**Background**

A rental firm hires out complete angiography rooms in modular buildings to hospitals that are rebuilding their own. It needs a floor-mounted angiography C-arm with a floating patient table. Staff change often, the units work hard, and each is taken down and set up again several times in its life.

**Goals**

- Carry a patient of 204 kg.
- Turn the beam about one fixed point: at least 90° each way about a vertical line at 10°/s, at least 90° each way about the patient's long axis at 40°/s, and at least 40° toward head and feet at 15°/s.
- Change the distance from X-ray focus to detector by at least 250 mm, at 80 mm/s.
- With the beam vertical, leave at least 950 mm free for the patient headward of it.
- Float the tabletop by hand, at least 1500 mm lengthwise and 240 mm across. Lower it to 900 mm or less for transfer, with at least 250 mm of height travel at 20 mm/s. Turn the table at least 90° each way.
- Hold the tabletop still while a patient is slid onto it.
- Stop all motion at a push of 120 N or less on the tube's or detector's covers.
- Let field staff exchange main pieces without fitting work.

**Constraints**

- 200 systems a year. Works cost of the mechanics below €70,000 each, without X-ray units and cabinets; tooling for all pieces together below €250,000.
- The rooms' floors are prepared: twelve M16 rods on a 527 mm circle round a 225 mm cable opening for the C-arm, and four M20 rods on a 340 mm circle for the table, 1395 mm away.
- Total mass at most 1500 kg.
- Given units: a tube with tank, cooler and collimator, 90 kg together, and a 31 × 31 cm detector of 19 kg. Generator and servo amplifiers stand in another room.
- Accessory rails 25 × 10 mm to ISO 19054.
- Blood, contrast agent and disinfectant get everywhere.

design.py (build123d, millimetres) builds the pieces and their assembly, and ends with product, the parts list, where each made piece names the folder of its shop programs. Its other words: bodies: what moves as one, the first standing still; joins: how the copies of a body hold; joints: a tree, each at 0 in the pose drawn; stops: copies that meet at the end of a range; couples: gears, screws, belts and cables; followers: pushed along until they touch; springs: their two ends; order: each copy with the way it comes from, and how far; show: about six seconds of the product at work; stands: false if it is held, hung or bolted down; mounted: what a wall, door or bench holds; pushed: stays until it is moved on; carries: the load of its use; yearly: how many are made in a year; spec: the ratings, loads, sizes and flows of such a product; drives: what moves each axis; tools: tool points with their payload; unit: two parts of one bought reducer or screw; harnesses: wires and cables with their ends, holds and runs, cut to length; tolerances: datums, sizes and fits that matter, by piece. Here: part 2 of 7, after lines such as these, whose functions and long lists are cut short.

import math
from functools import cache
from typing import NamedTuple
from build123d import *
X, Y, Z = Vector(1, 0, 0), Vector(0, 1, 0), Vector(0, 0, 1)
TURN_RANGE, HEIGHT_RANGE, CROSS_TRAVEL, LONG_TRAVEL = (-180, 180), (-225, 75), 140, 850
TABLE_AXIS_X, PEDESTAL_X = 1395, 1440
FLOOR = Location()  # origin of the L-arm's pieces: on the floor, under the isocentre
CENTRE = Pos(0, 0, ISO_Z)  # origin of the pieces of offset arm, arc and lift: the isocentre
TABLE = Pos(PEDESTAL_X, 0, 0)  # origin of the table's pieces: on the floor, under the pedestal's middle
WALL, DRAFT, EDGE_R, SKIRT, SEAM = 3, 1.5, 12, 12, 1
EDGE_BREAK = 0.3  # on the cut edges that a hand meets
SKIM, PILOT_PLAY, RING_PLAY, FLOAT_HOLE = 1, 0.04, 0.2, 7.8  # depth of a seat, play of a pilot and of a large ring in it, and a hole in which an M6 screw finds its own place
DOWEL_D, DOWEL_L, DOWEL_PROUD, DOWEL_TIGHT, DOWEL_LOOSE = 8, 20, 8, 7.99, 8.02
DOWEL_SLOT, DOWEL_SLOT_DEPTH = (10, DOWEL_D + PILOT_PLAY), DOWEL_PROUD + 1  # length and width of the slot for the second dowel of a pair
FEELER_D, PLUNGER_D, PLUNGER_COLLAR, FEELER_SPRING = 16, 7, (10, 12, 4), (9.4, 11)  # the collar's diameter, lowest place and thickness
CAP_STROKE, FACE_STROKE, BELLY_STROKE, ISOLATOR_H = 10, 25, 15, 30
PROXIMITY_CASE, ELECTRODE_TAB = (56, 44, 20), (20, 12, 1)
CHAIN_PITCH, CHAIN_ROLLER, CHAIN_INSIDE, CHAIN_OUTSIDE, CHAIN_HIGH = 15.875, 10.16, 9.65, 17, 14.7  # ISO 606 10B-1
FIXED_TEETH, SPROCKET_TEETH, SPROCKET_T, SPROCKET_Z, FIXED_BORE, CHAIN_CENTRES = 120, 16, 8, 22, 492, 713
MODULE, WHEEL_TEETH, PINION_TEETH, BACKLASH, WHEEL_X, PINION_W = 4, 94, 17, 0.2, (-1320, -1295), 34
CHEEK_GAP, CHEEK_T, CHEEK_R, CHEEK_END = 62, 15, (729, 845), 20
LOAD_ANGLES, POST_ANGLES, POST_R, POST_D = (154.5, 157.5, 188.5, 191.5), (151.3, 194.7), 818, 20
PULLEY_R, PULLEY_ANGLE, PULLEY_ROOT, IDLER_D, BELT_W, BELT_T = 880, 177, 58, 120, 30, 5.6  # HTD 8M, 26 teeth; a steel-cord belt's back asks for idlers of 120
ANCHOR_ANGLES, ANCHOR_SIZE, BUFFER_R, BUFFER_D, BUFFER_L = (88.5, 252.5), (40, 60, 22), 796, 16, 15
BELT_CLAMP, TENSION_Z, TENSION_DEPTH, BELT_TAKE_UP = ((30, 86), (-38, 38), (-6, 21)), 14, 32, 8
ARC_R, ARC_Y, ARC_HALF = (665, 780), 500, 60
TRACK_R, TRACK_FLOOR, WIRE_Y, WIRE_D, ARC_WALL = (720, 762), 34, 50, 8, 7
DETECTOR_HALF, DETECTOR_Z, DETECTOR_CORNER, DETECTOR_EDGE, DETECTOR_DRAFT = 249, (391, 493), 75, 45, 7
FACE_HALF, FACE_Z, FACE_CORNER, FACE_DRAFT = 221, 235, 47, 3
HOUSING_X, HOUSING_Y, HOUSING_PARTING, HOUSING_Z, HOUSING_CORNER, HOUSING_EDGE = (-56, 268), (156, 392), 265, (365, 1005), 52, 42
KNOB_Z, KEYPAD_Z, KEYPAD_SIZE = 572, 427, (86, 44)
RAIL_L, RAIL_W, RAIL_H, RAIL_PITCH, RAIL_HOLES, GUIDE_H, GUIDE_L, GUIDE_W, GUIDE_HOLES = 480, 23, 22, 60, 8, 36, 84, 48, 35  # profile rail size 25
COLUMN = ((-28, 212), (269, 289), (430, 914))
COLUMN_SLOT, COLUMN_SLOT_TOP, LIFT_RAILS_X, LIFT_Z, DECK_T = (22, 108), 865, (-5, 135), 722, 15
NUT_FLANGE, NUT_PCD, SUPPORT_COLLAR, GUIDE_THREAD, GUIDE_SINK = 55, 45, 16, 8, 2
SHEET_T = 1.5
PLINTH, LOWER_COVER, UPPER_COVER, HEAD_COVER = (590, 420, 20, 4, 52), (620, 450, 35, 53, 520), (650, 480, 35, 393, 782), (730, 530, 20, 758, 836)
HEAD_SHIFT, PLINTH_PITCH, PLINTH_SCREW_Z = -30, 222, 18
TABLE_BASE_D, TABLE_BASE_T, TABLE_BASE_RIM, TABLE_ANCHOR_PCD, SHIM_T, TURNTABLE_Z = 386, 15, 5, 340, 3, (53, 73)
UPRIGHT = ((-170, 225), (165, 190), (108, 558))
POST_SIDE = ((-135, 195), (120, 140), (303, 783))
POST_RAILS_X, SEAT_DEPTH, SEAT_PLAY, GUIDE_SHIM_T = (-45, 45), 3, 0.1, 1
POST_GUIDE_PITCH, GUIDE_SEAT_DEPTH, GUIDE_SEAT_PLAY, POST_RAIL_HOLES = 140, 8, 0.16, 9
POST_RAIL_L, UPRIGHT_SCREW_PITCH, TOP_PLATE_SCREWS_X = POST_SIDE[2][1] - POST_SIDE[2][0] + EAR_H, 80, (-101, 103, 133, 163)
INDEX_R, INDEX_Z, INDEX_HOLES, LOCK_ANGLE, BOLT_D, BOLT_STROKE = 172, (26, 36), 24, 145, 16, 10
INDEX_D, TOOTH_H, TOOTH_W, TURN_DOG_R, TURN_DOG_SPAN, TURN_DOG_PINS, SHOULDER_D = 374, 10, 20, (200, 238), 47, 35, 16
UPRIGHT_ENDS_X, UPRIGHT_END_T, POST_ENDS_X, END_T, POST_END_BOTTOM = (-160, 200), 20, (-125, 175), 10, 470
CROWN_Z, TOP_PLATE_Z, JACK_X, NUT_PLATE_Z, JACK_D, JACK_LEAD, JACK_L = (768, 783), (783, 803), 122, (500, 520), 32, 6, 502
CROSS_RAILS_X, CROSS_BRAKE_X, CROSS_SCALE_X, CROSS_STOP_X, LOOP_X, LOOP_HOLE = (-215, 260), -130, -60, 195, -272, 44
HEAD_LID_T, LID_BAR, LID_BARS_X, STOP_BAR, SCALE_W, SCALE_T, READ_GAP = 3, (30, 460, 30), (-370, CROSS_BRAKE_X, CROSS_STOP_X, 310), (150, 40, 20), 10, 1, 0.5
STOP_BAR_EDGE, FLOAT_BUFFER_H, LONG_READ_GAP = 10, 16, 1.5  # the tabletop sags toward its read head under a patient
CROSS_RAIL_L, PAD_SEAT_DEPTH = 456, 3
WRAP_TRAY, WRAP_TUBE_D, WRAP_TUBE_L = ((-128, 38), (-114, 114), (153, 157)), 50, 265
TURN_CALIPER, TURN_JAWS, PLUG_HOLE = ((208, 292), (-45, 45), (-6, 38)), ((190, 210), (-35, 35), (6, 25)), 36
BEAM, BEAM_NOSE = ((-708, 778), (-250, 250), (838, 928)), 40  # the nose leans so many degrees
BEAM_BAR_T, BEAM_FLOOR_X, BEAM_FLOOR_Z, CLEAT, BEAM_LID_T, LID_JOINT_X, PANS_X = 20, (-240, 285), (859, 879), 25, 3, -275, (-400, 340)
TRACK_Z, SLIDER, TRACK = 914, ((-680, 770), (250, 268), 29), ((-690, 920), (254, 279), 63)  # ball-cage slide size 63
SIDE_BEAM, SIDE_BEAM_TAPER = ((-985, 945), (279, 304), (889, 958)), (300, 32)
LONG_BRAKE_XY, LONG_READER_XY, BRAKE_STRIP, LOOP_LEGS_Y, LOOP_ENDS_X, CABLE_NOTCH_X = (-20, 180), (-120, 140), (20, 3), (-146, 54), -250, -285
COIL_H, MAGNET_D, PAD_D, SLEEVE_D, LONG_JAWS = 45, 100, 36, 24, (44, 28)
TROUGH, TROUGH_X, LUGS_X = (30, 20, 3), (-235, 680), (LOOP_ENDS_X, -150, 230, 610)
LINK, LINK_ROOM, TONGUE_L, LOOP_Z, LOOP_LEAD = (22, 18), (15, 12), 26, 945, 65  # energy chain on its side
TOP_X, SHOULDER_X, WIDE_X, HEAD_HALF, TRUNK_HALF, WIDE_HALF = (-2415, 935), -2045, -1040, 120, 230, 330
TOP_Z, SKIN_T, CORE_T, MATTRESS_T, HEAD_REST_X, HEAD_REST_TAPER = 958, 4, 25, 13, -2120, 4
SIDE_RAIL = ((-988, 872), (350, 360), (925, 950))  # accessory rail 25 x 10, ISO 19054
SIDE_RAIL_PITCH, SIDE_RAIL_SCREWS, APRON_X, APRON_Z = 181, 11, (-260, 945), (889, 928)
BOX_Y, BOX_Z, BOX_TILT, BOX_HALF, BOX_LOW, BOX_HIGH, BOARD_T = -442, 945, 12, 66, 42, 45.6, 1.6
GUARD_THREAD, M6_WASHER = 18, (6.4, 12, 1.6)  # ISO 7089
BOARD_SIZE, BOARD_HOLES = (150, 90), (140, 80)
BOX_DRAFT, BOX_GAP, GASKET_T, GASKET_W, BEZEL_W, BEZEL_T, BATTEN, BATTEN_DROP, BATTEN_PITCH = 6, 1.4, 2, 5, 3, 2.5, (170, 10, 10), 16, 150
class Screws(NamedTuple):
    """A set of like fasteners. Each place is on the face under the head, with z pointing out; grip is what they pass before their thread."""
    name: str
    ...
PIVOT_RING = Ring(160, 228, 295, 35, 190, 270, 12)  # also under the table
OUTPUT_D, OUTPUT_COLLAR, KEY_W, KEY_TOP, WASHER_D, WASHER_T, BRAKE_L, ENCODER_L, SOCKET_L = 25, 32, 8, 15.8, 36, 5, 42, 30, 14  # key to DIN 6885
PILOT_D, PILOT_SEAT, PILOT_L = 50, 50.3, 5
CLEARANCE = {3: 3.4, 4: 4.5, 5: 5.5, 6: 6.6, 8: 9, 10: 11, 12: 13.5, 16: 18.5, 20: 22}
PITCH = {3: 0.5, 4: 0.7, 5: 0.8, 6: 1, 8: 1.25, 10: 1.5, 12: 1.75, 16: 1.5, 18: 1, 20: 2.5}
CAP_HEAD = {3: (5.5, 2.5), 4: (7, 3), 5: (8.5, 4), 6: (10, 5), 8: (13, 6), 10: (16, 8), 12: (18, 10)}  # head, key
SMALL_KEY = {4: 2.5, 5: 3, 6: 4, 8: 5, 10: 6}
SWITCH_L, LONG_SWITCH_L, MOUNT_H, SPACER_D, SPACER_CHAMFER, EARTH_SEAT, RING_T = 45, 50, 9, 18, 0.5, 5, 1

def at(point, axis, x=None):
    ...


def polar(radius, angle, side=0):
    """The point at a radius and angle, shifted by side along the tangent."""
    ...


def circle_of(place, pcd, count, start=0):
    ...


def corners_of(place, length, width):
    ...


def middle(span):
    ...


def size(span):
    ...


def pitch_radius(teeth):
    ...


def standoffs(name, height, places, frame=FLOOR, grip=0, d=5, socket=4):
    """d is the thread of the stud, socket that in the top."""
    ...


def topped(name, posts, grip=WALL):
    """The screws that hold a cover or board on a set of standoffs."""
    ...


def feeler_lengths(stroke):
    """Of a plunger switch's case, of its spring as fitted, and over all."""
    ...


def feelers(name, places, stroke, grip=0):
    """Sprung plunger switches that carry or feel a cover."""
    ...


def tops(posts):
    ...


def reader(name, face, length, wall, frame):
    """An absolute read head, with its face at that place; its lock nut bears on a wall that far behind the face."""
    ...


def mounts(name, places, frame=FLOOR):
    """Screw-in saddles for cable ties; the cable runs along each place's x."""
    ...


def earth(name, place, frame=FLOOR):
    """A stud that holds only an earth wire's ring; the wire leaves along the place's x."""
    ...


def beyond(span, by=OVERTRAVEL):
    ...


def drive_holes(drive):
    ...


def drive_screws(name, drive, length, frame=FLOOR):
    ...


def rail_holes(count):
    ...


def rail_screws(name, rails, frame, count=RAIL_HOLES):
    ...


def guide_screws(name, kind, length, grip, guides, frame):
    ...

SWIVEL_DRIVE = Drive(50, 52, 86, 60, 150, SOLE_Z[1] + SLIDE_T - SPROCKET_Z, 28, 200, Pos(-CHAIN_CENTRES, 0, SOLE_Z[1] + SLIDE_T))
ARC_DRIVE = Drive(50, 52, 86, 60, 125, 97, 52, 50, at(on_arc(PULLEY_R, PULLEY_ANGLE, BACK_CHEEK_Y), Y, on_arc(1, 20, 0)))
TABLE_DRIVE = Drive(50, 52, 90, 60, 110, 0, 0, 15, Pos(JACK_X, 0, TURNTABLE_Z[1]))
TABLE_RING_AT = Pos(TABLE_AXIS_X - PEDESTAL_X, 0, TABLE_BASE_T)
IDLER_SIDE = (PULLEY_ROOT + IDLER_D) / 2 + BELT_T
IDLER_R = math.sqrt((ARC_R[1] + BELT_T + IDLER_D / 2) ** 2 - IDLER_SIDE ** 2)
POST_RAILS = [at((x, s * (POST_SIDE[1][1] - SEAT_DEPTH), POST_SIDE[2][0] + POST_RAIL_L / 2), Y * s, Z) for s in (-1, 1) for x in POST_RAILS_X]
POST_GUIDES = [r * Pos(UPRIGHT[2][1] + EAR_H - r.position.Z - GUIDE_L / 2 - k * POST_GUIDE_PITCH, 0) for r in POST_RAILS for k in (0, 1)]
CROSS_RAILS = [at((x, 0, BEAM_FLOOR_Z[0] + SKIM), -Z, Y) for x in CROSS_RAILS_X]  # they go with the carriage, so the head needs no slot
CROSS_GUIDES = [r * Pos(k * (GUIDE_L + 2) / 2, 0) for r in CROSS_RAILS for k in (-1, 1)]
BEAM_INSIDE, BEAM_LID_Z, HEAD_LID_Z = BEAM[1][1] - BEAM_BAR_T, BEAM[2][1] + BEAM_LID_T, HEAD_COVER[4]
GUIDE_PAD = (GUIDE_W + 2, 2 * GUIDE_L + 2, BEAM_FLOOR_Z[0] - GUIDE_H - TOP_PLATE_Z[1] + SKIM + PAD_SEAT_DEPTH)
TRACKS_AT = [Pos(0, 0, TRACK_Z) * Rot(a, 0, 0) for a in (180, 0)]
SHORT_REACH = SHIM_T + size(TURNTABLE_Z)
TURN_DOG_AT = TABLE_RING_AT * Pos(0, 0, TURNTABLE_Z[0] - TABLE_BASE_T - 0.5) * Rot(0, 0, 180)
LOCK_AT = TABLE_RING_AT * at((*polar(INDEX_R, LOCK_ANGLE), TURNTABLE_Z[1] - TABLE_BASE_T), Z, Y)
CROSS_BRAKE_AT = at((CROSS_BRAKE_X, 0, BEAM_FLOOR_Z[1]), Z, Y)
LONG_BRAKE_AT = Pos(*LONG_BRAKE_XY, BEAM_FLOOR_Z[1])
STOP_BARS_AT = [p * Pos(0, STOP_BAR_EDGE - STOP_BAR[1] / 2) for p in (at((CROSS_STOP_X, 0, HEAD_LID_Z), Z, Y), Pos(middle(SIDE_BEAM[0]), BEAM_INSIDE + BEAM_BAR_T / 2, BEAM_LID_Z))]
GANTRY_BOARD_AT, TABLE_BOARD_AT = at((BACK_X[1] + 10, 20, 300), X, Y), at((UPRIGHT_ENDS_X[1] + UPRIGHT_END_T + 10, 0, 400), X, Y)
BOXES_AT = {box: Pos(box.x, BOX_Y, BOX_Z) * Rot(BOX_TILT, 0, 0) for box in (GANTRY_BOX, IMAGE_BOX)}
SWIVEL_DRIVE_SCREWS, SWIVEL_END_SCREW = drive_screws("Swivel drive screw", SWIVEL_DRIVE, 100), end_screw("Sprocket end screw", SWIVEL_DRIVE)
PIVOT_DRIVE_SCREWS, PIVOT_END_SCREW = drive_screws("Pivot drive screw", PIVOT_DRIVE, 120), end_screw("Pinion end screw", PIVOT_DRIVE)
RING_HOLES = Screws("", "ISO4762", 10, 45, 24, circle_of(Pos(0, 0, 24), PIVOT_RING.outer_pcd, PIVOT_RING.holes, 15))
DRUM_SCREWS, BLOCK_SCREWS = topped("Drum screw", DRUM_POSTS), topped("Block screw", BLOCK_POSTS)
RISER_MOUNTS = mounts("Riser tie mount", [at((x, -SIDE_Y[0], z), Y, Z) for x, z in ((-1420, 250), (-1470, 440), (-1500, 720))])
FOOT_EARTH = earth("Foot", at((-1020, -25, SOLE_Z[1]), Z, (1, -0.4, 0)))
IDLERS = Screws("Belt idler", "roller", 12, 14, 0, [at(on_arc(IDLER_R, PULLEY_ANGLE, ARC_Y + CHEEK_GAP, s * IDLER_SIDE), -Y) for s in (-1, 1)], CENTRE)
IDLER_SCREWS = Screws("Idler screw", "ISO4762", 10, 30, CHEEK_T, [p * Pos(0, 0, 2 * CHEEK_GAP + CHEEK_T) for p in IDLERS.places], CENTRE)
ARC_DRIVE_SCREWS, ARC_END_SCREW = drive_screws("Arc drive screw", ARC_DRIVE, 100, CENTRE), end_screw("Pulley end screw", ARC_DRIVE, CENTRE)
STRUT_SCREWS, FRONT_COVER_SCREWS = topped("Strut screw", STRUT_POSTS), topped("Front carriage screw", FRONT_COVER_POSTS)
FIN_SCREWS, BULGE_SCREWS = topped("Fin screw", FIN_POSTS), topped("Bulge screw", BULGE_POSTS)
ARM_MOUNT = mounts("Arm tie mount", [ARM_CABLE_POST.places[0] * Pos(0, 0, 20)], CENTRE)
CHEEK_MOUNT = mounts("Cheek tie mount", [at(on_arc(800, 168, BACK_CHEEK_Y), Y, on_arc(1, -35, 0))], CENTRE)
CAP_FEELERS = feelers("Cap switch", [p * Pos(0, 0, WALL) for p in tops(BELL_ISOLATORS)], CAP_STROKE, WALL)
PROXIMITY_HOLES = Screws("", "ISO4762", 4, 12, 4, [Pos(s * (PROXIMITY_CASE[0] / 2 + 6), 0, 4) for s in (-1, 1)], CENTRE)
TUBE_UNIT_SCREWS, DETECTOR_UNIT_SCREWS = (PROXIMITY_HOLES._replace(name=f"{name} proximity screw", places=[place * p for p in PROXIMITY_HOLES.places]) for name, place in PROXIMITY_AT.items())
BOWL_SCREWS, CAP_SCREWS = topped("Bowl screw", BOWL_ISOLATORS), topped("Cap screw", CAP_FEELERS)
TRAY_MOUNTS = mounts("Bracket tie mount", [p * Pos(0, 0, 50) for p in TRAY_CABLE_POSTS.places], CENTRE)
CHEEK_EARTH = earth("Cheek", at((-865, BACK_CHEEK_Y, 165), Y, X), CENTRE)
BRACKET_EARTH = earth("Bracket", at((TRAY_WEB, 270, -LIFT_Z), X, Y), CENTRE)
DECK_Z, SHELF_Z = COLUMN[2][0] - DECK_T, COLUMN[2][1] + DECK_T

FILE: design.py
PANEL_Z, PANEL_T, PANEL_HALF, GRID_HALF, GRID_T = FACE_Z + WALL + FACE_STROKE + 16, 70, 183, 168, 10
GRID_SCREWS = Screws("Grid screw", "ISO4762", 4, 16, GRID_T, corners_of(at((0, 0, PANEL_Z - GRID_T), -Z, X), 324, 200), CENTRE)
FACE_POSTS = standoffs("Face standoff", DECK_Z - FACE_Z - WALL - feeler_lengths(FACE_STROKE)[2], corners_of(at((0, 0, DECK_Z), -Z, X), 388, 260), CENTRE, socket=5)
FACE_FEELERS = feelers("Face switch", tops(FACE_POSTS), FACE_STROKE)
SHELL_POSTS = standoffs("Detector shell standoff", DETECTOR_Z[1] - WALL - COLUMN[2][0], corners_of(Pos(0, 0, COLUMN[2][0]), 320, 260), CENTRE)
FRONT_HOUSING_POSTS = standoffs("Front housing standoff", COLUMN[1][0] - HOUSING_Y[0] - WALL, corners_of(at((middle(HOUSING_X), COLUMN[1][0], 690), -Y, X), 184, 420), CENTRE)
BACK_HOUSING_POSTS = standoffs("Back housing standoff", HOUSING_Y[1] - WALL - COLUMN[1][1], [at((185, COLUMN[1][1], z), Y) for z in (500, 690, 880)], CENTRE)
FACE_SCREWS, SHELL_SCREWS = topped("Face screw", FACE_FEELERS), topped("Detector shell screw", SHELL_POSTS)
FRONT_HOUSING_SCREWS, BACK_HOUSING_SCREWS = topped("Front housing screw", FRONT_HOUSING_POSTS), topped("Back housing screw", BACK_HOUSING_POSTS)
LIFT_SWITCHES = Screws("Lift limit switch", "switch", 18, SWITCH_L, 21,
                       [at((LIFT_RAILS_X[1] + 22, COLUMN[1][0] - 21, z), -Y) for z in (COLUMN[2][0] + 18, COLUMN[2][1] - 18)], CENTRE)
DECK_MOUNT = mounts("Detector tie mount", [at((105, 205, COLUMN[2][0]), Z, (1, 0.4, 0))], CENTRE)
DECK_EARTH = earth("Detector", at((-25, 185, COLUMN[2][0]), Z, X), CENTRE)
KEYPAD_AT = Pos(0, -DETECTOR_HALF, DETECTOR_Z[0]) * Rot(-DETECTOR_DRAFT, 0, 0) * at((0, 0, KEYPAD_Z - DETECTOR_Z[0]), -Y, X)
KEYPADS_AT = [KEYPAD_AT, Rot(0, 0, -90) * KEYPAD_AT]
KNOB_AT = Pos(HOUSING_X[1], HOUSING_PARTING, KNOB_Z) * Rot(0, 0, DRAFT) * at((0, 65, 0), X)
KNOB_SCREW = Screws("Knob screw", "ISO7380", 6, 16, WALL, [KNOB_AT * at((0, 0, -WALL), -Z)], CENTRE)

# Fastenings of the table
TABLE_RODS = Screws("Table anchor rod", "ROD", 20, 38, 38, circle_of(TABLE_RING_AT * Pos(0, 0, 38 - TABLE_BASE_T), TABLE_ANCHOR_PCD, 4, 30), TABLE)
TABLE_RING_SCREWS = RING_HOLES._replace(name="Table ring screw", length=35, places=[TABLE_RING_AT * p for p in RING_HOLES.places], frame=TABLE)
TURNTABLE_SCREWS = Screws("Turntable screw", "ISO4762", 12, 45, SHORT_REACH,
                          circle_of(TABLE_RING_AT * Pos(0, 0, PIVOT_RING.width + SHORT_REACH), PIVOT_RING.inner_pcd, PIVOT_RING.holes), TABLE)
TABLE_DRIVE_SCREWS = drive_screws("Jack screw", TABLE_DRIVE, 110, TABLE)
JACK_END_SCREW = Screws("Spindle end screw", "ISO10642", 6, 20, WASHER_T, [TABLE_DRIVE.place * Pos(0, 0, JACK_L + WASHER_T)], TABLE)
JACK_NUT_AT = Pos(JACK_X, 0, NUT_PLATE_Z[0])
JACK_NUT_SCREWS = Screws("Jack nut screw", "ISO4762", 8, 35, size(NUT_PLATE_Z), circle_of(Pos(JACK_X, 0, NUT_PLATE_Z[1]), 66, 4, 45), TABLE)
POST_RAIL_SCREWS, CROSS_RAIL_SCREWS = rail_screws("Column rail screw", POST_RAILS, TABLE, POST_RAIL_HOLES), rail_screws("Cross rail screw", CROSS_RAILS, TABLE)
POST_GUIDE_SCREWS = guide_screws("Column guide screw", "washered", 25, size(UPRIGHT[1]) - GUIDE_SEAT_DEPTH + M6_WASHER[2], POST_GUIDES, TABLE)
PEDESTAL_HALF = UPRIGHT[1][0] + SKIM - GUIDE_SHIM_T  # the shims lie between the pedestal's ends and the strips milled in the uprights
GUIDE_SHIMS_AT = [at((x + UPRIGHT_END_T / 2, s * PEDESTAL_HALF, middle(UPRIGHT[2])), Y * s, Z) for s in (-1, 1) for x in UPRIGHT_ENDS_X]
UPRIGHT_GRIP = UPRIGHT[1][1] - PEDESTAL_HALF
UPRIGHT_HOLES = Screws("Upright screw", "ISO4762", 10, 45, UPRIGHT_GRIP, [Pos(UPRIGHT_SCREW_PITCH * (k - 2.5), 0, UPRIGHT_GRIP) for k in range(6)], TABLE)
UPRIGHT_SCREWS = UPRIGHT_HOLES._replace(places=[shim * p for shim in GUIDE_SHIMS_AT for p in UPRIGHT_HOLES.places])
TOP_PLATE_SCREWS = Screws("Top plate screw", "ISO4762", 10, 40, size(TOP_PLATE_Z), [Pos(x, s * middle(POST_SIDE[1]), TOP_PLATE_Z[1]) for s in (-1, 1) for x in TOP_PLATE_SCREWS_X], TABLE)
CROSS_GUIDE_SCREWS = guide_screws("Cross guide screw", "washered", 50, GUIDE_PAD[2] + size(TOP_PLATE_Z) - PAD_SEAT_DEPTH + M6_WASHER[2], CROSS_GUIDES, TABLE)
BRAKE_HOLES = Screws("", "ISO4762", 6, 20, 8, [Pos(s * 33, 0, 8) for s in (-1, 1)], TABLE)
INDEX_SCREWS = Screws("Index ring screw", "ISO10642", 8, 50, INDEX_Z[1] - TABLE_BASE_RIM, circle_of(TABLE_RING_AT * Pos(0, 0, INDEX_Z[1]), 2 * INDEX_R, 8, LOCK_ANGLE + 180 / INDEX_HOLES), TABLE)
LONG_BRAKE_SCREWS, LOCK_SCREWS = (BRAKE_HOLES._replace(name=name, places=[place * p for p in BRAKE_HOLES.places])
                                  for name, place in (("Long brake screw", LONG_BRAKE_AT), ("Turn lock screw", LOCK_AT)))
CROSS_BRAKE_SCREWS = BRAKE_HOLES._replace(name="Cross brake screw", places=corners_of(CROSS_BRAKE_AT * Pos(0, 0, BRAKE_HOLES.grip), *2 * [MAGNET_D - 16]))
TURN_BRAKE_SCREWS = Screws("Turn brake screw", "ISO4762", 8, 35, size(TURNTABLE_Z),
                           corners_of(TABLE_RING_AT * Pos(middle(TURN_CALIPER[0]) + 5, 0, TURNTABLE_Z[1] - TABLE_BASE_T), 54, 70), TABLE)
HEIGHT_SWITCH_AT = (-95, 440)
HEIGHT_SWITCH = Screws("Height limit switch", "switch", 18, LONG_SWITCH_L, 10, [at((HEIGHT_SWITCH_AT[0], -10 - UPRIGHT[1][1], HEIGHT_SWITCH_AT[1]), -Y)], TABLE)
HEIGHT_CAMS = Screws("Height cam", "ISO4762", 8, 12, 0, [at((HEIGHT_SWITCH_AT[0], -POST_SIDE[1][1], HEIGHT_SWITCH_AT[1] - z), -Y) for z in HEIGHT_RANGE], TABLE)
PLINTH_SCREWS = Screws("Plinth screw", "ISO7380", 6, 10, SHEET_T, [at((k * PLINTH_PITCH, s * PLINTH[1] / 2, PLINTH_SCREW_Z), Y * s) for s in (-1, 1) for k in (-1, 0, 1)], TABLE)
PLINTH_BAR_SCREWS = Screws("Plinth bar screw", "ISO4762", 5, 30, size(TURNTABLE_Z),
                           [Pos(k * 160, s * (PLINTH[1] / 2 - SHEET_T - END_T / 2), TURNTABLE_Z[1]) for s in (-1, 1) for k in (-1, 1)], TABLE)
LOWER_COVER_SCREWS, UPPER_COVER_SCREWS, HEAD_COVER_SCREWS = (
    Screws(name, "ISO7380", 5, 10, SHEET_T, [at((shift + e * cover[0] / 2, s * y, middle(z)), X * e) for s in (-1, 1) for e in (-1, 1) for y in (25, 160)], TABLE)
    for name, cover, z, shift in (("Lower cover screw", LOWER_COVER, TURNTABLE_Z, 0), ("Upper cover screw", UPPER_COVER, CROWN_Z, 0), ("Head cover screw", HEAD_COVER, TOP_PLATE_Z, HEAD_SHIFT)))
TURN_DOG_SCREWS = Screws("Turn dog screw", "shoulder", 12, 18, 0, [TURN_DOG_AT * at((*polar(middle(TURN_DOG_R), s * TURN_DOG_PINS), 0.5), -Z) for s in (-1, 1)], TABLE, size(INDEX_Z) + 0.5)
SCALE_R = PIVOT_RING.outside / 2 + 2 + SCALE_W / 2
TURN_READER = reader("Turn", TABLE_RING_AT * Pos(*polar(SCALE_R, -40), INDEX_Z[1] + SCALE_T + READ_GAP), SWITCH_L, TURNTABLE_Z[1] - TABLE_BASE_T - INDEX_Z[1] - SCALE_T - READ_GAP, TABLE)
CROSS_READER = reader("Cross", Pos(CROSS_SCALE_X, 0, HEAD_LID_Z + SCALE_T + READ_GAP), 55, BEAM_FLOOR_Z[1] - HEAD_LID_Z - SCALE_T - READ_GAP, TABLE)
LONG_READER = reader("Long", at((*LONG_READER_XY, TOP_Z - SCALE_T - LONG_READ_GAP), -Z), SWITCH_L, TOP_Z - BEAM[2][1] - SCALE_T - LONG_READ_GAP, TABLE)
HEAD_LID_SCREWS = Screws("Head lid screw", "ISO10642", 4, 12, HEAD_LID_T, [Pos(x, s * 200, HEAD_LID_Z) for x in LID_BARS_X for s in (-1, 1)], TABLE)
CLEAT_FLOOR_SCREWS = Screws("Cleat floor screw", "ISO4762", 10, 40, CLEAT,
                            [Pos(middle(BEAM_FLOOR_X) + x, s * (BEAM_INSIDE - CLEAT / 2), BEAM_FLOOR_Z[1] + CLEAT) for s in (-1, 1) for x in (-205, -80, 80, 205)], TABLE)
CLEAT_SIDE_SCREWS = Screws("Cleat side screw", "ISO4762", 10, 35, CLEAT, [at((middle(BEAM_FLOOR_X) + e * x, s * (BEAM_INSIDE - CLEAT), BEAM_FLOOR_Z[1] + CLEAT / 2), -Y * s)
                                                                         for s in (-1, 1) for e in (-1, 1) for x in (105, 170, 240)], TABLE)
SLIDER_HOLES = Screws("Slider screw", "ISO4762", 8, 35, BEAM_BAR_T, [at((middle(SLIDER[0]) + 80 * (k - 8.5), BEAM_INSIDE, 0), -Y) for k in range(18)], TABLE)
TRACK_HOLES = Screws("Track screw", "ISO10642", 8, 35, size(SIDE_BEAM[1]), [at((middle(TRACK[0]) + 120 * (k - 6.5), SIDE_BEAM[1][1], 0), Y) for k in range(14)], TABLE)
SLIDER_SCREWS, TRACK_SCREWS = (holes._replace(places=[t * p for t in TRACKS_AT for p in holes.places]) for holes in (SLIDER_HOLES, TRACK_HOLES))
PAN_SCREWS = Screws("Pan screw", "ISO7380", 4, 10, SHEET_T,
                    [at((x, s * (BEAM_INSIDE + BEAM_BAR_T / 2), BEAM[2][0] - SHEET_T), -Z) for x in (-640, -430, 370, 750) for s in (-1, 1)], TABLE)
FRONT_LID_SCREWS, BACK_LID_SCREWS = (Screws(name, "ISO10642", 4, 10, BEAM_LID_T, [Pos(x, s * (BEAM_INSIDE + BEAM_BAR_T / 2), BEAM_LID_Z) for x in xs for s in (-1, 1)], TABLE)
                                     for name, xs in (("Front lid screw", (-675, -295)), ("Back lid screw", (-255, 285, 755))))
STOP_BAR_HOLES = Screws("", "ISO10642", 8, 35, STOP_BAR[2] + BEAM_LID_T, [Pos(s * 40, STOP_BAR[1] / 2 - STOP_BAR_EDGE, STOP_BAR[2]) for s in (-1, 1)], TABLE)
CROSS_STOP_SCREWS, LONG_STOP_SCREWS = (STOP_BAR_HOLES._replace(name=f"{axis} stop screw", places=[bar * p for p in STOP_BAR_HOLES.places])
                                       for axis, bar in zip(("Cross", "Long"), STOP_BARS_AT))
TOP_T = CORE_T + 2 * SKIN_T
TOP_SCREWS = Screws("Tabletop screw", "ISO7380", 6, 45, TOP_T,
                    [Pos(x, s * middle(SIDE_BEAM[1]), TOP_Z + TOP_T) for s in (-1, 1) for x in (-930, -820, -700, -560, -380, -100, 200, 540, 890)], TABLE)
STRAP_STUDS = Screws("Strap stud", "ISO7380", 8, 16, 0, [at((WIDE_X + 140, s * WIDE_HALF, TOP_Z + TOP_T / 2), Y * s) for s in (-1, 1)], TABLE)
SIDE_RAIL_X = [middle(SIDE_RAIL[0]) + SIDE_RAIL_PITCH * (k - SIDE_RAIL_SCREWS // 2) for k in range(SIDE_RAIL_SCREWS)]
RAIL_SCREWS = Screws("Side rail screw", "ISO10642", 8, 70, SIDE_RAIL[1][1] - SIDE_BEAM[1][1],
                     [at((x, s * SIDE_RAIL[1][1], middle(SIDE_RAIL[2])), Y * s) for s in (-1, 1) for x in SIDE_RAIL_X], TABLE)
APRON_SCREWS = Screws("Apron screw", "ISO7380", 5, 8, SHEET_T,
                      [at((middle(APRON_X) + k * 585, s * (SIDE_BEAM[1][1] + SHEET_T), APRON_Z[0] + 10), Y * s) for s in (-1, 1) for k in (-1, 0, 1)], TABLE)
TABLE_BOARD_POSTS = standoffs("Table board standoff", 10, corners_of(TABLE_BOARD_AT * Pos(0, 0, -10), *BOARD_HOLES), TABLE, d=3)
TABLE_BOARD_SCREWS = topped("Table board screw", TABLE_BOARD_POSTS, BOARD_T)
BOX_POST_Y = 36
BOX_HOLES = {box: corners_of(Location(), 2 * box.posts, 2 * BOX_POST_Y) for box in BOXES_AT}
LOWER_BOX_POSTS = standoffs("Lower box standoff", 40, [BOXES_AT[b] * p * Pos(0, 0, WALL - BOX_LOW) for b in BOXES_AT for p in BOX_HOLES[b]], TABLE, WALL, socket=5)
UPPER_BOX_POSTS = standoffs("Upper box standoff", 40, [p * Pos(0, 0, 40 + BOARD_T) for p in LOWER_BOX_POSTS.places], TABLE, BOARD_T)
BOX_SCREWS = topped("Box screw", UPPER_BOX_POSTS)
BATTEN_AT = Pos(0, -BOX_HALF) * Rot(BOX_DRAFT, 0, 0) * at((0, WALL, -BATTEN_DROP), -Y, X)
BATTEN_HOLES = Screws("Batten screw", "ISO7380", 4, 10, WALL, [Pos(s * BATTEN_PITCH / 2, 0, WALL) for s in (-1, 1)], TABLE)
BATTEN_SCREWS = BATTEN_HOLES._replace(places=[box * BATTEN_AT * p for box in BOXES_AT.values() for p in BATTEN_HOLES.places])
BOX_BOARD_Z, CLAMP_W = WALL - BOX_LOW + 40, 15
RAIL_CLAMPS_X = [box.x + s * box.posts for box in BOXES_AT for s in (-1, 1)]
CLAMP_SET_SCREWS = Screws("Rail clamp screw", "ISO4762", 6, 25, 5, [at((x, -middle(SIDE_RAIL[1]), SIDE_RAIL[2][0] - 25), -Z) for x in RAIL_CLAMPS_X], TABLE)
TURNTABLE_MOUNT = mounts("Turntable tie mount", [Pos(-205, -85, TURNTABLE_Z[1])], TABLE)
WRAP_HOLE_AT = Pos(TABLE_AXIS_X - PEDESTAL_X, 0, WRAP_TRAY[2][1])
WRAP_POSTS = standoffs("Wrap standoff", WRAP_TRAY[2][0] - TURNTABLE_Z[1], corners_of(Pos(TABLE_AXIS_X - PEDESTAL_X, 0, TURNTABLE_Z[1]), 140, 204), TABLE)
WRAP_SCREWS, WRAP_MOUNT = topped("Wrap screw", WRAP_POSTS, size(WRAP_TRAY[2])), mounts("Wrap tie mount", [WRAP_HOLE_AT * Pos(-68, 60)], TABLE)
PEDESTAL_MOUNTS = mounts("Pedestal tie mount", [at((UPRIGHT_ENDS_X[0], -130, 330), -X, Z), at((UPRIGHT_ENDS_X[1] + UPRIGHT_END_T, -85, 250), X, Z)], TABLE)
LOOP_HOLE_AT = Pos(LOOP_X - 12, 0, HEAD_LID_Z)
HEAD_MOUNT = mounts("Head tie mount", [Pos(LOOP_X - 68, 0, HEAD_LID_Z)], TABLE)
BEAM_MOUNT = mounts("Carriage tie mount", [at((-470, BEAM_INSIDE, 870), -Y, X)], TABLE)
FLOOR_MOUNT = mounts("Floor tie mount", [Pos(BEAM_FLOOR_X[0] + 45, 120, BEAM_FLOOR_Z[1])], TABLE)
TROUGH_BACK = LINK[0] / 2 + TROUGH[2]
TROUGHS_AT = [Pos(middle(TROUGH_X), LOOP_LEGS_Y[0] - TROUGH_BACK, LOOP_Z - LINK[1] / 2 - TROUGH[2]), Pos(middle(TROUGH_X), LOOP_LEGS_Y[1] + TROUGH_BACK, BEAM_LID_Z) * Rot(0, 0, 180)]
TROUGH_SCREWS = Screws("Trough screw", "ISO10642", 4, 8, TROUGH[2], [TROUGHS_AT[1] * Pos(260 * (k - 1.5), 18, TROUGH[2]) for k in range(4)], TABLE)
CHAIN_ENDS_AT = [at((TROUGH_X[0], y - s * LINK[0] / 2, LOOP_Z), Y * s, X) for y, s in zip(LOOP_LEGS_Y, (1, -1))]
CHAIN_END_HOLES = Screws("Chain end screw", "ISO10642", 4, 8, 3, [Pos(x, 0, 3) for x in (7, 19)], TABLE)
CHAIN_END_SCREWS = CHAIN_END_HOLES._replace(places=[end * p for end in CHAIN_ENDS_AT for p in CHAIN_END_HOLES.places])
FRAME_MOUNT = mounts("Frame tie mount", [at((LOOP_ENDS_X, LOOP_LEGS_Y[0] - TROUGH_BACK, LOOP_Z), Y, X)], TABLE)
LID_MOUNT = mounts("Lid tie mount", [Pos(LOOP_ENDS_X, LOOP_LEGS_Y[1], BEAM_LID_Z)], TABLE)
PEDESTAL_EARTH = earth("Pedestal", at((UPRIGHT_ENDS_X[1] + UPRIGHT_END_T, -145, 165), X, (0, 1, 0.3)), TABLE)
COLUMN_EARTH = earth("Column", at((-200, -140, TOP_PLATE_Z[0]), -Z, -X), TABLE)
BEAM_EARTH = earth("Carriage", at((-340, BEAM_INSIDE, 855), -Y, -X), TABLE)
FRAME_EARTH = earth("Frame", at((CABLE_NOTCH_X - 75, -SIDE_BEAM[1][1], 935), -Y, X), TABLE)

# Sets that take the same standard part; its copies are numbered through them.
SHARED = {"Tie mount": (RISER_MOUNTS, ARM_MOUNT, CHEEK_MOUNT, TRAY_MOUNTS, DECK_MOUNT, WRAP_MOUNT, PEDESTAL_MOUNTS, HEAD_MOUNT, BEAM_MOUNT, FLOOR_MOUNT),
          "Earth stud": (FOOT_EARTH, CHEEK_EARTH, BRACKET_EARTH, DECK_EARTH, PEDESTAL_EARTH, COLUMN_EARTH, BEAM_EARTH, FRAME_EARTH),
          "White cover screw": (DRUM_SCREWS, BOWL_SCREWS, CAP_SCREWS, FACE_SCREWS, SHELL_SCREWS, FRONT_HOUSING_SCREWS, BACK_HOUSING_SCREWS, BOX_SCREWS),
          "Grey cover screw": (STRUT_SCREWS, FRONT_COVER_SCREWS, FIN_SCREWS, BULGE_SCREWS),
          "Table cover screw": (LOWER_COVER_SCREWS, UPPER_COVER_SCREWS, HEAD_COVER_SCREWS),
          "End screw": (SWIVEL_END_SCREW, PIVOT_END_SCREW, ARC_END_SCREW, JACK_END_SCREW),
          "Trough screw": (TROUGH_SCREWS, CHAIN_END_SCREWS),
          "Proximity screw": (TUBE_UNIT_SCREWS, DETECTOR_UNIT_SCREWS)}


# Features

CUT = Mode.SUBTRACT
STANDING = (Align.CENTER, Align.CENTER, Align.MIN)


def across(y):
    """The plane at y with x and z as its coordinates; it faces the viewer."""
    return Plane.XZ.offset(-y)


def block(x, y, z, mode=Mode.ADD):
    with Locations((middle(x), middle(y), middle(z))):
        Box(abs(size(x)), abs(size(y)), abs(size(z)), mode=mode)


def rod(d, start, end, places=(FLOOR,), mode=Mode.ADD):
    with Locations(*[p * Pos(0, 0, start) for p in places]):
        Cylinder(d / 2, end - start, align=STANDING, mode=mode)

def outline(corners):
    """A face inside corners (u, v) or (u, v, radius)."""
    points, ends, edges = [Vector(*c[:2]) for c in corners], [], []
    for k, corner in enumerate(corners):
        here, radius = points[k], corner[2] if len(corner) > 2 else 0
        back, on = (points[k - 1] - here).normalized(), (points[(k + 1) % len(points)] - here).normalized()
        half = math.radians(back.get_angle(on)) / 2
        ends.append((here + back * (radius / math.tan(half)), here + on * (radius / math.tan(half))))
        if radius:
            edges.append(Edge.make_three_point_arc(ends[k][0], here + (back + on).normalized() * (radius / math.sin(half) - radius), ends[k][1]))
    edges += [Edge.make_line(ends[k - 1][1], ends[k][0]) for k in range(len(ends)) if (ends[k - 1][1] - ends[k][0]).length > 1e-6]
    face = Face(Wire.combine(edges, tol=1e-5)[0])
    return face if face.normal_at().Z > 0 else -face


def panel(u, v, radius=0):
    return outline([(u[0], v[0], radius), (u[1], v[0], radius), (u[1], v[1], radius), (u[0], v[1], radius)])


def square(half, radius):
    return panel((-half, half), (-half, half), radius)


def annulus(bore, outside):
    return Face(Wire.make_circle(outside / 2), [Wire.make_circle(bore / 2)])


def mirrored(corners):
    """Corners on the side v > 0, followed by their mirror images."""
    return [*corners, *((c[0], -c[1], *c[2:]) for c in reversed(corners))]


def slab(plane, face, depth, mode=Mode.ADD, taper=0):
    extrude(plane * face, amount=depth, taper=taper, mode=mode)


@cache
def spun(*profile):
    """A solid of revolution about z through points (radius, z)."""
    with BuildPart() as part:
        revolve(Plane.XZ * outline(profile), Axis.Z)
    return part.part


def seen_from(place, screws, which=slice(None)):
    """The same screws, or some of them, in the coordinates of a piece that stands at place."""
    return screws._replace(places=[place.inverse() * p for p in screws.places[which]])


def clearance(*sets, counterbore=0):
    for s in sets:
        r, head = CLEARANCE[s.d] / 2, 1.12 * s.d
        if s.kind == "ISO10642":
            mouth = ((0, counterbore), (head + counterbore, counterbore), (r, r - head))
        elif counterbore:
            mouth = ((0, counterbore), (CAP_HEAD[s.d][0] / 2 + 0.5, counterbore), (CAP_HEAD[s.d][0] / 2 + 0.5, 0), (r, 0))
        else:
            mouth = ((0, 0.5), (r, 0.5))
        with Locations(*s.places):
            add(spun(*mouth, (r, -s.grip - 0.5), (0, -s.grip - 0.5)), mode=CUT)


def thread_depth(s):
    return math.ceil(s.length - s.grip + 2 * PITCH[s.d])


def tapped(*sets, through=0):
    """Tapped holes, through a wall of the given thickness, or blind with the tap drill running on."""
    for s in sets:
        r, core, depth = s.d / 2, (s.d - PITCH[s.d]) / 2, through or thread_depth(s)
        pilot = depth + math.ceil(2 * PITCH[s.d])
        floor = ((0, -depth),) if through else ((core, -depth), (core, -pilot), (0, -pilot - 0.6 * core))
        with Locations(*[p * Pos(0, 0, -s.grip) for p in s.places]):
            add(spun((0, 0.3), (r, 0.3), (r, -depth), *floor), mode=CUT)


def reamed(places, d, depth, blind=False):
    """Dowel holes: the tight ones lie behind their places, the loose ones before them."""
    way, core = -1 if d < DOWEL_D else 1, (DOWEL_D - 0.1) / 2
    floor = ((core, depth), (core, depth + 2), (0, depth + 2 + 0.6 * core)) if blind else ((0, depth),)
    with Locations(*places):
        add(spun(*((r, way * z) for r, z in ((0, 0), (d / 2, 0), (d / 2, depth), *floor))), mode=CUT)


def dowel_slot(pair):
    """The mouth of the slot for a pair's second dowel; it points at the first."""
    first, second = pair
    length, width = DOWEL_SLOT
    return Plane(second.position, first.position - second.position, second.z_axis.direction) * panel((-length / 2, length / 2), (-width / 2, width / 2), width / 2)


def hole_and_slot(pair, depth, blind=False):
    """The first dowel locates a piece in a reamed hole. The second only keeps it from turning, so their distance needn't be close."""
    reamed(pair[:1], DOWEL_LOOSE, depth, blind)
    extrude(dowel_slot(pair), amount=DOWEL_SLOT_DEPTH, mode=CUT)


def fixture_holes(points, span):
    """They hold a plate down while its seats are cut."""
    rod(CLEARANCE[6], *span, [Pos(*p) for p in points], CUT)


def bent_strip(corners, thickness, radius):
    """The edge of a sheet with one bend. corners: start, bend and end of its outside; radius: inside the bend."""
    start, bend, end = (Vector(*c) for c in corners)
    back, on = (start - bend).normalized(), (end - bend).normalized()
    first, last = ((b - a * a.dot(b)).normalized() * thickness for a, b in ((back, on), (on, back)))
    inside = bend + (back + on) * (thickness / back.cross(on).length)
    return outline([(p.X, p.Y, r) for p, r in ((start, 0), (bend, radius + thickness), (end, 0), (end + last, 0), (inside, radius), (start + first, 0))])


def break_edges(sheet, thickness):
    """Chamfers a sheet's cut edges all round, on both its faces."""
    corners = sheet.edges().filter_by(GeomType.LINE).filter_by(lambda edge: math.isclose(edge.length, thickness, abs_tol=1e-3))
    cut_faces = sheet.faces().filter_by(lambda face: any(edge in corners for edge in face.edges()))
    chamfer([edge for edge in cut_faces.edges() if edge not in corners], EDGE_BREAK)


def keyway(start, end):
    rod(OUTPUT_D, start, end, mode=CUT)
    block((0, KEY_TOP), (-KEY_W / 2, KEY_W / 2), (start, end), CUT)


def tub(plane, face, depth, edge, inset, draft=DRAFT, crown=None):
    """The body of a formed cover: a drafted prism on its parting plane with its top edge rounded, and a skirt below.
    inset gives the room inside; crown is a solid that shapes the top."""
    slope, below = math.tan(math.radians(draft)), SKIRT + inset
    with BuildPart() as part:
        with BuildSketch(plane.offset(-below)):
            add(face)
            offset(amount=below * slope - inset * math.hypot(1, slope))
        extrude(amount=below + depth - inset, taper=draft)
        if crown is None:
            rim = part.edges().group_by(Axis(plane.origin, plane.z_dir))[-1]
        else:
            add(crown, mode=Mode.INTERSECT)
            top = [f for f in part.faces() if min(plane.to_local_coords(Vector(v)).Z for v in f.vertices()) > 1 - below]
            rim = [e for f in top for e in f.edges() if sum(e in g.edges() for g in top) == 1]
        fillet(rim, edge - inset)
    return part.part


def crown(plane, corners, inset, reach=2000):
    """A side view, drawn far out both ways, that shapes the top of a tub."""
    with BuildPart() as part:
        with BuildSketch(plane):
            add(outline(corners))
            if inset:
                offset(amount=-inset, kind=Kind.INTERSECTION)
        extrude(amount=reach, both=True)
    return part.part


def shell(form, *trims):
    """The wall of a formed cover, trimmed to what lies before each of the planes."""
    add(form(0))
    add(form(WALL), mode=CUT)
    for plane in trims:
        split(bisect_by=plane, keep=Keep.TOP)


def gear_face(teeth):
    """Involute teeth, 20 degrees, with a tooth on +x."""
    pitch_r, pressure = MODULE * teeth / 2, math.radians(20)
    base, root, tip = pitch_r * math.cos(pressure), pitch_r - 1.25 * MODULE, pitch_r + MODULE

    def half_tooth(r):
        lean = math.acos(min(base / r, 1))
        flare = 0.22 * MODULE / r * max(1 - (r - root) / (0.55 * MODULE), 0) ** 2 * (root < base)  # the hob's root fillet
        return math.degrees((math.pi * MODULE / 2 - BACKLASH) / 2 / pitch_r + math.tan(pressure) - pressure - math.tan(lean) + lean + flare)

    radii = [root + (tip - root) * k / 8 for k in range(9)]
    edges, step = [], 360 / teeth
    for k in range(teeth):
        rising, falling = ([Vector(*polar(r, k * step + s * half_tooth(r))) for r in radii] for s in (-1, 1))
        edges += [Edge.make_spline(rising), Edge.make_line(rising[-1], falling[-1]), Edge.make_spline(falling[::-1]),
                  Edge.make_line(falling[0], polar(root, (k + 1) * step - half_tooth(root)))]
    return Face(Wire(edges))


def sprocket_face(teeth):
    """Roller seats with straight flanks, with a seat on +x."""
    r, seat, step = pitch_radius(teeth), CHAIN_ROLLER / 2 + 0.1, 360 / teeth
    edges, lip = [], seat * math.sqrt(3) / 2
    for k in range(teeth):
        tooth = [polar(r - seat / 2, k * step, lip), polar(r + 3, k * step, 7), polar(r + 3, (k + 1) * step, -7), polar(r - seat / 2, (k + 1) * step, -lip)]
        edges += [Edge.make_three_point_arc(polar(r - seat / 2, k * step, -lip), polar(r - seat, k * step), tooth[0]), *map(Edge.make_line, tooth, tooth[1:])]
    return Face(Wire(edges))


def loop_face(large, small, centres):
    """What a belt encloses round a wheel at the origin and a smaller one along -x."""
    angle = 180 - math.degrees(math.acos((large - small) / centres))
    (ax, ay), (bx, by) = polar(large, angle), polar(small, angle)
    with BuildSketch() as sketch:
        with BuildLine():
            ThreePointArc((ax, -ay), (large, 0), (ax, ay))
            Line((ax, ay), (bx - centres, by))
            ThreePointArc((bx - centres, by), (-centres - small, 0), (bx - centres, -by))
            Line((bx - centres, -by), (ax, -ay))
        make_face()
    return sketch.sketch


# Standard parts

@cache
def make_fastener(kind, d, length, grip, height, socket):
    with BuildPart() as part:
        rod(d, -length, 0)
        if kind == "washered":
            rod(M6_WASHER[1], -M6_WASHER[2], 0)
        if kind in ("ISO4762", "washered"):
            rod(CAP_HEAD[d][0], 0, d)
            slab(Plane.XY.offset(d), hexagon(CAP_HEAD[d][1]), -0.55 * d, CUT)
        elif kind == "ISO7380":
            add(spun((0, 0), (0.95 * d, 0), (0.95 * d, 0.1 * d), (0.75 * d, 0.37 * d), (0.4 * d, 0.55 * d), (0, 0.55 * d)))
            slab(Plane.XY.offset(0.55 * d), hexagon(SMALL_KEY[d]), -0.35 * d, CUT)
        elif kind == "ISO10642":
            add(spun((0, 0), (1.12 * d, 0), (d / 2, -0.62 * d), (0, -0.62 * d)))
            slab(Plane.XY, hexagon(SMALL_KEY[d]), -0.44 * d, CUT)
        elif kind == "standoff":
            slab(Plane.XY, hexagon(10 if d > 3 else 5.5), height)
            rod(socket, height - min(height - 1.5, 12), height, mode=CUT)
        elif kind in ("switch", "reader"):
            slab(Plane.XY.offset(-grip), hexagon(24), 4)  # its lock nut
        elif kind == "mount":
            block((-10, 10), (-7, 7), (0, MOUNT_H))
            block((-4, 4), (-7, 7), (3, 6), CUT)
        elif kind == "earth":  # its lock washer and nut are drawn as one with it
            slab(Plane.XY, hexagon(10), height)
            rod(d, height, height + RING_T + 6)
            slab(Plane.XY.offset(height + RING_T), hexagon(8), 5)
        elif kind == "shoulder":
            rod(SHOULDER_D, 0, height)
            rod(1.5 * SHOULDER_D, height, height + 10)
            slab(Plane.XY.offset(height + 10), hexagon(8), -6, CUT)
        elif kind == "buffer":
            rod(BUFFER_D, 0, BUFFER_L)
        elif kind == "isolator":
            for z in ((0, 5), (height - 9, height)):
                block((-13, 13), (-5, 5), z)
            with Locations(*[at((s * 9, 0, height / 2 - 1), X) for s in (-1, 1)]):
                Torus(height / 2 - 3.5, 0.8)
            rod(socket, height - 9, height, mode=CUT)
    return part.part


def hexagon(flats):
    return outline([polar(flats / math.sqrt(3), 60 * k) for k in range(6)])


@cache
def make_nut(d, flats, height):
    with BuildPart() as part:
        slab(Plane.XY, hexagon(flats), height)
        rod(d, 0, height, mode=CUT)
    return part.part


@cache
def make_washer(bore, outside, thickness):
    with BuildPart() as part:
        rod(outside, 0, thickness)
        rod(bore, 0, thickness, mode=CUT)
    return part.part


@cache
def make_dowel():
    with BuildPart() as part:
        rod(DOWEL_D, 0, DOWEL_L)
        chamfer(part.edges().filter_by(GeomType.CIRCLE), 0.5)
    return part.part


@cache
def make_feeler_case(stroke):
    """Its contact opens in the first 2 mm of the stroke; the rest is left for the drives to stop in."""
    (d, low, t), (case, _, _) = PLUNGER_COLLAR, feeler_lengths(stroke)
    with BuildPart() as part:
        rod(FEELER_D, 0, case)
        rod(CAP_FEELERS.d, -CAP_FEELERS.length, 0)
        rod(d + 0.1, low, low + stroke + t, mode=CUT)
        rod(PLUNGER_D + 0.1, low, case, mode=CUT)
    return part.part


@cache
def make_feeler_plunger(stroke):
    (d, low, t), (case, spring, top) = PLUNGER_COLLAR, feeler_lengths(stroke)
    with BuildPart() as part:
        rod(d, low + stroke, low + stroke + t)
        rod(PLUNGER_D, low + stroke, top)
        if stroke == BELLY_STROKE:  # it only feels the cover, and its spring lies in the case
            fillet(part.edges().group_by(Axis.Z)[-1], 3)
        else:
            rod(FEELER_SPRING[1] + 2, case + spring, top)
            rod(CAP_FEELERS.socket, top - 10, top, mode=CUT)
    return part.part


def make_proximity_unit():
    length, width, height = PROXIMITY_CASE
    with BuildPart() as part:
        Box(length, width, height, align=STANDING)
        Box(length + 24, 14, PROXIMITY_HOLES.grip, align=STANDING)
        clearance(PROXIMITY_HOLES)
    return part.part


def make_outer_ring(ring, screws):
    with BuildPart() as part:
        r, z = ring.race / 2 + 0.03, ring.width / 2
        add(spun((r + 1, 0), (ring.outside / 2, 0), (ring.outside / 2, ring.width), (r + 1, ring.width), (r + 1, z + 5), (r + 6, z), (r + 1, z - 5)))
        clearance(screws, counterbore=ring.width)
    return part.part


def make_inner_ring(ring, hole_d, holes, raised=0):
    """The inner ring with its crossed rollers as one ridge"""
    with BuildPart() as part:
        r, z, top = ring.race / 2, ring.width / 2, ring.width + raised
        add(spun((ring.bore / 2, raised), (r, raised), (r, z - 6), (r + 6, z), (r, z + 6), (r, top), (ring.bore / 2, top)))
        rod(hole_d, 0, top, circle_of(FLOOR, ring.inner_pcd, holes), CUT)
    return part.part


def worm_axis(drive):
    """On the gearbox's motor face, with z along the motor."""
    return at((-drive.half, drive.centres, drive.height / 2), -X, Y)


def make_gearbox(drive):
    with BuildPart() as part:
        slab(Plane.XY, panel((-drive.half, drive.half), (-drive.half, drive.centres + drive.frame / 2 + 2), 6), drive.height)
        if drive.reach:
            rod(PILOT_D, -PILOT_L, 0)
        rod(2 * drive.centres - 22, drive.height / 2 - 14.05, drive.height / 2 + 14.05, mode=CUT)
        rod(OUTPUT_COLLAR + 0.06, *((-PILOT_L, drive.height - 8) if drive.reach else (8, drive.height)), mode=CUT)
        rod(28, -drive.half - 25.05, 25.05 - drive.half, [worm_axis(drive)], CUT)
        rod(14.06, 6 - 2 * drive.half, 0, [worm_axis(drive)], CUT)
        rod(CLEARANCE[8], -drive.height, 0, drive_holes(drive), CUT)
    return part.part


def make_output(drive, spindle=0):
    """The worm wheel on its keyed shaft, or on a lead screw."""
    with BuildPart() as part:
        rod(2 * drive.centres - 24.2, drive.height / 2 - 14, drive.height / 2 + 14)
        if spindle:
            rod(JACK_D, 9, spindle)
            rod(6, spindle - 20, spindle, mode=CUT)
        else:
            rod(OUTPUT_COLLAR, drive.hub - drive.reach, drive.height - 9)
            rod(OUTPUT_D - 0.02, 0.5 - drive.reach, 0)
            block((0, KEY_TOP - 0.3), (0.01 - KEY_W / 2, KEY_W / 2 - 0.01), (2 - drive.reach, drive.hub - drive.reach - 2))
            rod(6, -drive.reach, 20 - drive.reach, mode=CUT)
    return part.part


def make_stator(drive):
    with BuildPart() as part:
        slab(Plane(worm_axis(drive)), square(drive.frame / 2, 8), drive.motor)
        rod(0.55 * drive.frame + 1, 14, drive.motor - 14, [worm_axis(drive)], CUT)
        rod(14.06, 0, drive.motor, [worm_axis(drive)], CUT)
    return part.part


def make_rotor(drive):
    """Worm, magnet pack and brake disc on one shaft."""
    with BuildPart() as part:
        axis = [worm_axis(drive)]
        rod(14, 7 - 2 * drive.half, drive.motor + BRAKE_L + 12, axis)
        rod(24, -drive.half - 25, 25 - drive.half, axis)
        rod(0.55 * drive.frame, 20, drive.motor - 20, axis)
        rod(0.7 * drive.frame, drive.motor + 8, drive.motor + 14, axis)
    return part.part


def make_motor_brake(drive):
    with BuildPart() as part:
        face = worm_axis(drive) * Pos(0, 0, drive.motor)
        slab(Plane(face), square(drive.frame / 2, 12), BRAKE_L)
        rod(0.7 * drive.frame + 2, 7.8, 14.2, [face], CUT)
        rod(15, 0, BRAKE_L, [face], CUT)
    return part.part


def motor_socket(drive):
    """The mouth of the M23 socket for power, brake and encoder."""
    face = worm_axis(drive) * Pos(0, 0, drive.motor + BRAKE_L)
    return face * (at((-drive.frame / 2 - SOCKET_L, 0, ENCODER_L / 2), -X) if drive is ARC_DRIVE else Pos(0, 0, ENCODER_L + SOCKET_L))


def make_encoder(drive):
    with BuildPart() as part:
        face = worm_axis(drive) * Pos(0, 0, drive.motor + BRAKE_L)
        rod(drive.frame - 4, 0, ENCODER_L, [face])
        rod(23, -SOCKET_L - 8, 0, [motor_socket(drive)])
        rod(14.2, 0, 13, [face], CUT)
    return part.part


def make_angle_sensor(drive):
    with BuildPart() as part:
        rod(46, drive.height, drive.height + 4)
        rod(36, drive.height + 4, drive.height + 20)
    return part.part


def make_drive_sprocket():
    with BuildPart() as part:
        extrude(sprocket_face(SPROCKET_TEETH), amount=SPROCKET_T, dir=Z)
        rod(52, 0, SWIVEL_DRIVE.hub)
        keyway(0, SWIVEL_DRIVE.hub)
    return part.part


def make_chain():
    """Its link plates are drawn as two bands"""
    large, small = pitch_radius(FIXED_TEETH), pitch_radius(SPROCKET_TEETH)
    angle = 180 - math.degrees(math.acos((large - small) / CHAIN_CENTRES))
    start, end = Vector(*polar(large, angle)), Vector(*polar(small, angle)) - X * CHAIN_CENTRES
    run = [start + (end - start).normalized() * CHAIN_PITCH * k for k in range(5, int((end - start).length / CHAIN_PITCH) - 1)]
    seats = [Pos(*polar(large, a)) for k in range(FIXED_TEETH) if abs(a := 360 * k / FIXED_TEETH - 180) < angle]
    seats += [Pos(-CHAIN_CENTRES, 0) * Pos(*polar(small, a)) for k in range(SPROCKET_TEETH) if abs(a := 360 * k / SPROCKET_TEETH - 180) > angle]
    with BuildPart() as part:
        with BuildSketch(Plane.XY.offset(-CHAIN_OUTSIDE / 2), Plane.XY.offset(CHAIN_INSIDE / 2)):
            add(loop_face(large + CHAIN_HIGH / 2, small + CHAIN_HIGH / 2, CHAIN_CENTRES))
            add(loop_face(large - CHAIN_HIGH / 2, small - CHAIN_HIGH / 2, CHAIN_CENTRES), mode=CUT)
        extrude(amount=(CHAIN_OUTSIDE - CHAIN_INSIDE) / 2)
        rod(CHAIN_ROLLER, -CHAIN_INSIDE / 2, CHAIN_INSIDE / 2, [*seats, *(Pos(p.X, s * p.Y) for p in run for s in (-1, 1))])
    return part.part


def make_stud_roller(d, start, width, stud, length, groove=0):
    """A sealed track roller on a threaded stud, drawn as one."""
    with BuildPart() as part:
        rod(stud, -length, 0)
        rod(1.5 * stud, 0, start)
        rod(d, start, start + width)
        if groove:
            with Locations((0, 0, start + width / 2)):
                Torus((groove + WIRE_D) / 2, WIRE_D / 2 + 0.04, mode=CUT)
    return part.part


def make_belt_idler():
    """Its axle reaches from cheek to cheek."""
    with BuildPart() as part:
        add(make_stud_roller(IDLER_D, CHEEK_GAP - BELT_W / 2 - 3, BELT_W + 6, IDLERS.d, IDLERS.length))
        rod(POST_D, 0, 2 * CHEEK_GAP)
        tapped(seen_from(IDLERS.places[0], IDLER_SCREWS, slice(1)))
    return part.part


def make_arc_pulley():
    """Drawn at the root of its teeth."""
    with BuildPart() as part:
        rod(PULLEY_ROOT + 14, 0, BELT_W + 10)
        rod(PULLEY_ROOT + 14, 3, BELT_W + 7, mode=CUT)
        rod(PULLEY_ROOT, 0, ARC_DRIVE.hub)
        keyway(0, ARC_DRIVE.hub)
    return part.part


def make_arc_belt():
    """The belt where it lies on the arc's back, from clamp to clamp."""
    start, end = beyond(ANCHOR_ANGLES, -math.degrees((BELT_CLAMP[0][0] + 1) / ARC_R[1]))
    with BuildPart() as part:
        section = panel((ARC_R[1], ARC_R[1] + BELT_T), (ARC_Y - BELT_W / 2, ARC_Y + BELT_W / 2))
        revolve(section.rotate(Axis.Y, -start), Axis((0, 0, 0), -Y), end - start)
    return part.part


def make_arc_belt_bight():
    """The same belt where it rises between the idlers over the pulley; this stretch stays with the carriage."""
    lift = math.degrees(math.atan2(IDLER_SIDE, IDLER_R))
    with BuildPart() as part:
        with BuildSketch(across(ARC_Y + BELT_W / 2)):
            with BuildLine():
                for out in (0, BELT_T):
                    gap = PULLEY_ROOT / 2 + out
                    for s in (-1, 1):
                        RadiusArc(polar(ARC_R[1] + out, PULLEY_ANGLE + s * lift), polar(IDLER_R, PULLEY_ANGLE, s * gap), -s * (IDLER_SIDE - gap))
                        Line(polar(IDLER_R, PULLEY_ANGLE, s * gap), polar(PULLEY_R, PULLEY_ANGLE, s * gap))
                    ThreePointArc(polar(PULLEY_R, PULLEY_ANGLE, -gap), polar(PULLEY_R + gap, PULLEY_ANGLE), polar(PULLEY_R, PULLEY_ANGLE, gap))
                for s in (-1, 1):
                    Line(*(polar(ARC_R[1] + out, PULLEY_ANGLE + s * lift) for out in (0, BELT_T)))
            make_face()
            Circle(ARC_R[1] + BELT_T + 0.05, mode=CUT)
        extrude(amount=BELT_W)
    return part.part


def rail_section(play=0):
    w = RAIL_W / 2 + play
    return outline([(v, u) for u, v in mirrored([(0, w), (8, w), (11 + play, w - 3), (14 - play, w - 3), (17, w), (RAIL_H + play, w)])])


def make_rail(length=RAIL_L, holes=RAIL_HOLES):
    with BuildPart() as part:
        slab(Plane.YZ.offset(-length / 2), rail_section(), length)
        clearance(rail_holes(holes), counterbore=RAIL_H)
    return part.part


def make_guide():
    with BuildPart() as part:
        slab(Plane.YZ.offset(-GUIDE_L / 2), panel((-GUIDE_W / 2, GUIDE_W / 2), (5.5, GUIDE_H)), GUIDE_L)
        slab(Plane.YZ.offset(-GUIDE_L / 2), rail_section(0.03), GUIDE_L, CUT)
        rod(6, GUIDE_H - GUIDE_THREAD, GUIDE_H, corners_of(FLOOR, GUIDE_HOLES, GUIDE_HOLES), CUT)
    return part.part


def coil_case():
    with BuildPart() as part:
        slab(Plane.XY, panel((-41, 41), (-20, 20), 6), BRAKE_HOLES.grip)
        slab(Plane.XY, panel((-25, 25), (-20, 20), 6), COIL_H)
        clearance(BRAKE_HOLES)
    return part.part


def make_cross_brake():
    """Springs press the pad down on the head's lid, over one of its bars; the magnet draws it back."""
    with BuildPart() as part:
        slab(Plane.XY, square(MAGNET_D / 2, 6), BRAKE_HOLES.grip)
        rod(MAGNET_D - 2, 0, COIL_H)
        rod(PAD_D, HEAD_LID_Z - BEAM_FLOOR_Z[1], 0)
        clearance(seen_from(CROSS_BRAKE_AT, CROSS_BRAKE_SCREWS))
    return part.part


def make_long_brake():
    """A caliper. It grips both faces of the brake strip's fin, and so doesn't push the tabletop up."""
    (length, width), (leg, t), top = LONG_JAWS, BRAKE_STRIP, TOP_Z - BEAM_FLOOR_Z[1]
    with BuildPart() as part:
        add(coil_case())
        block((-length / 2, length / 2), (-width / 2, width / 2), (COIL_H, top - t - 2))
        block((-length / 2, length / 2), (-t / 2, t / 2), (top - leg - 3, top), CUT)
    return part.part
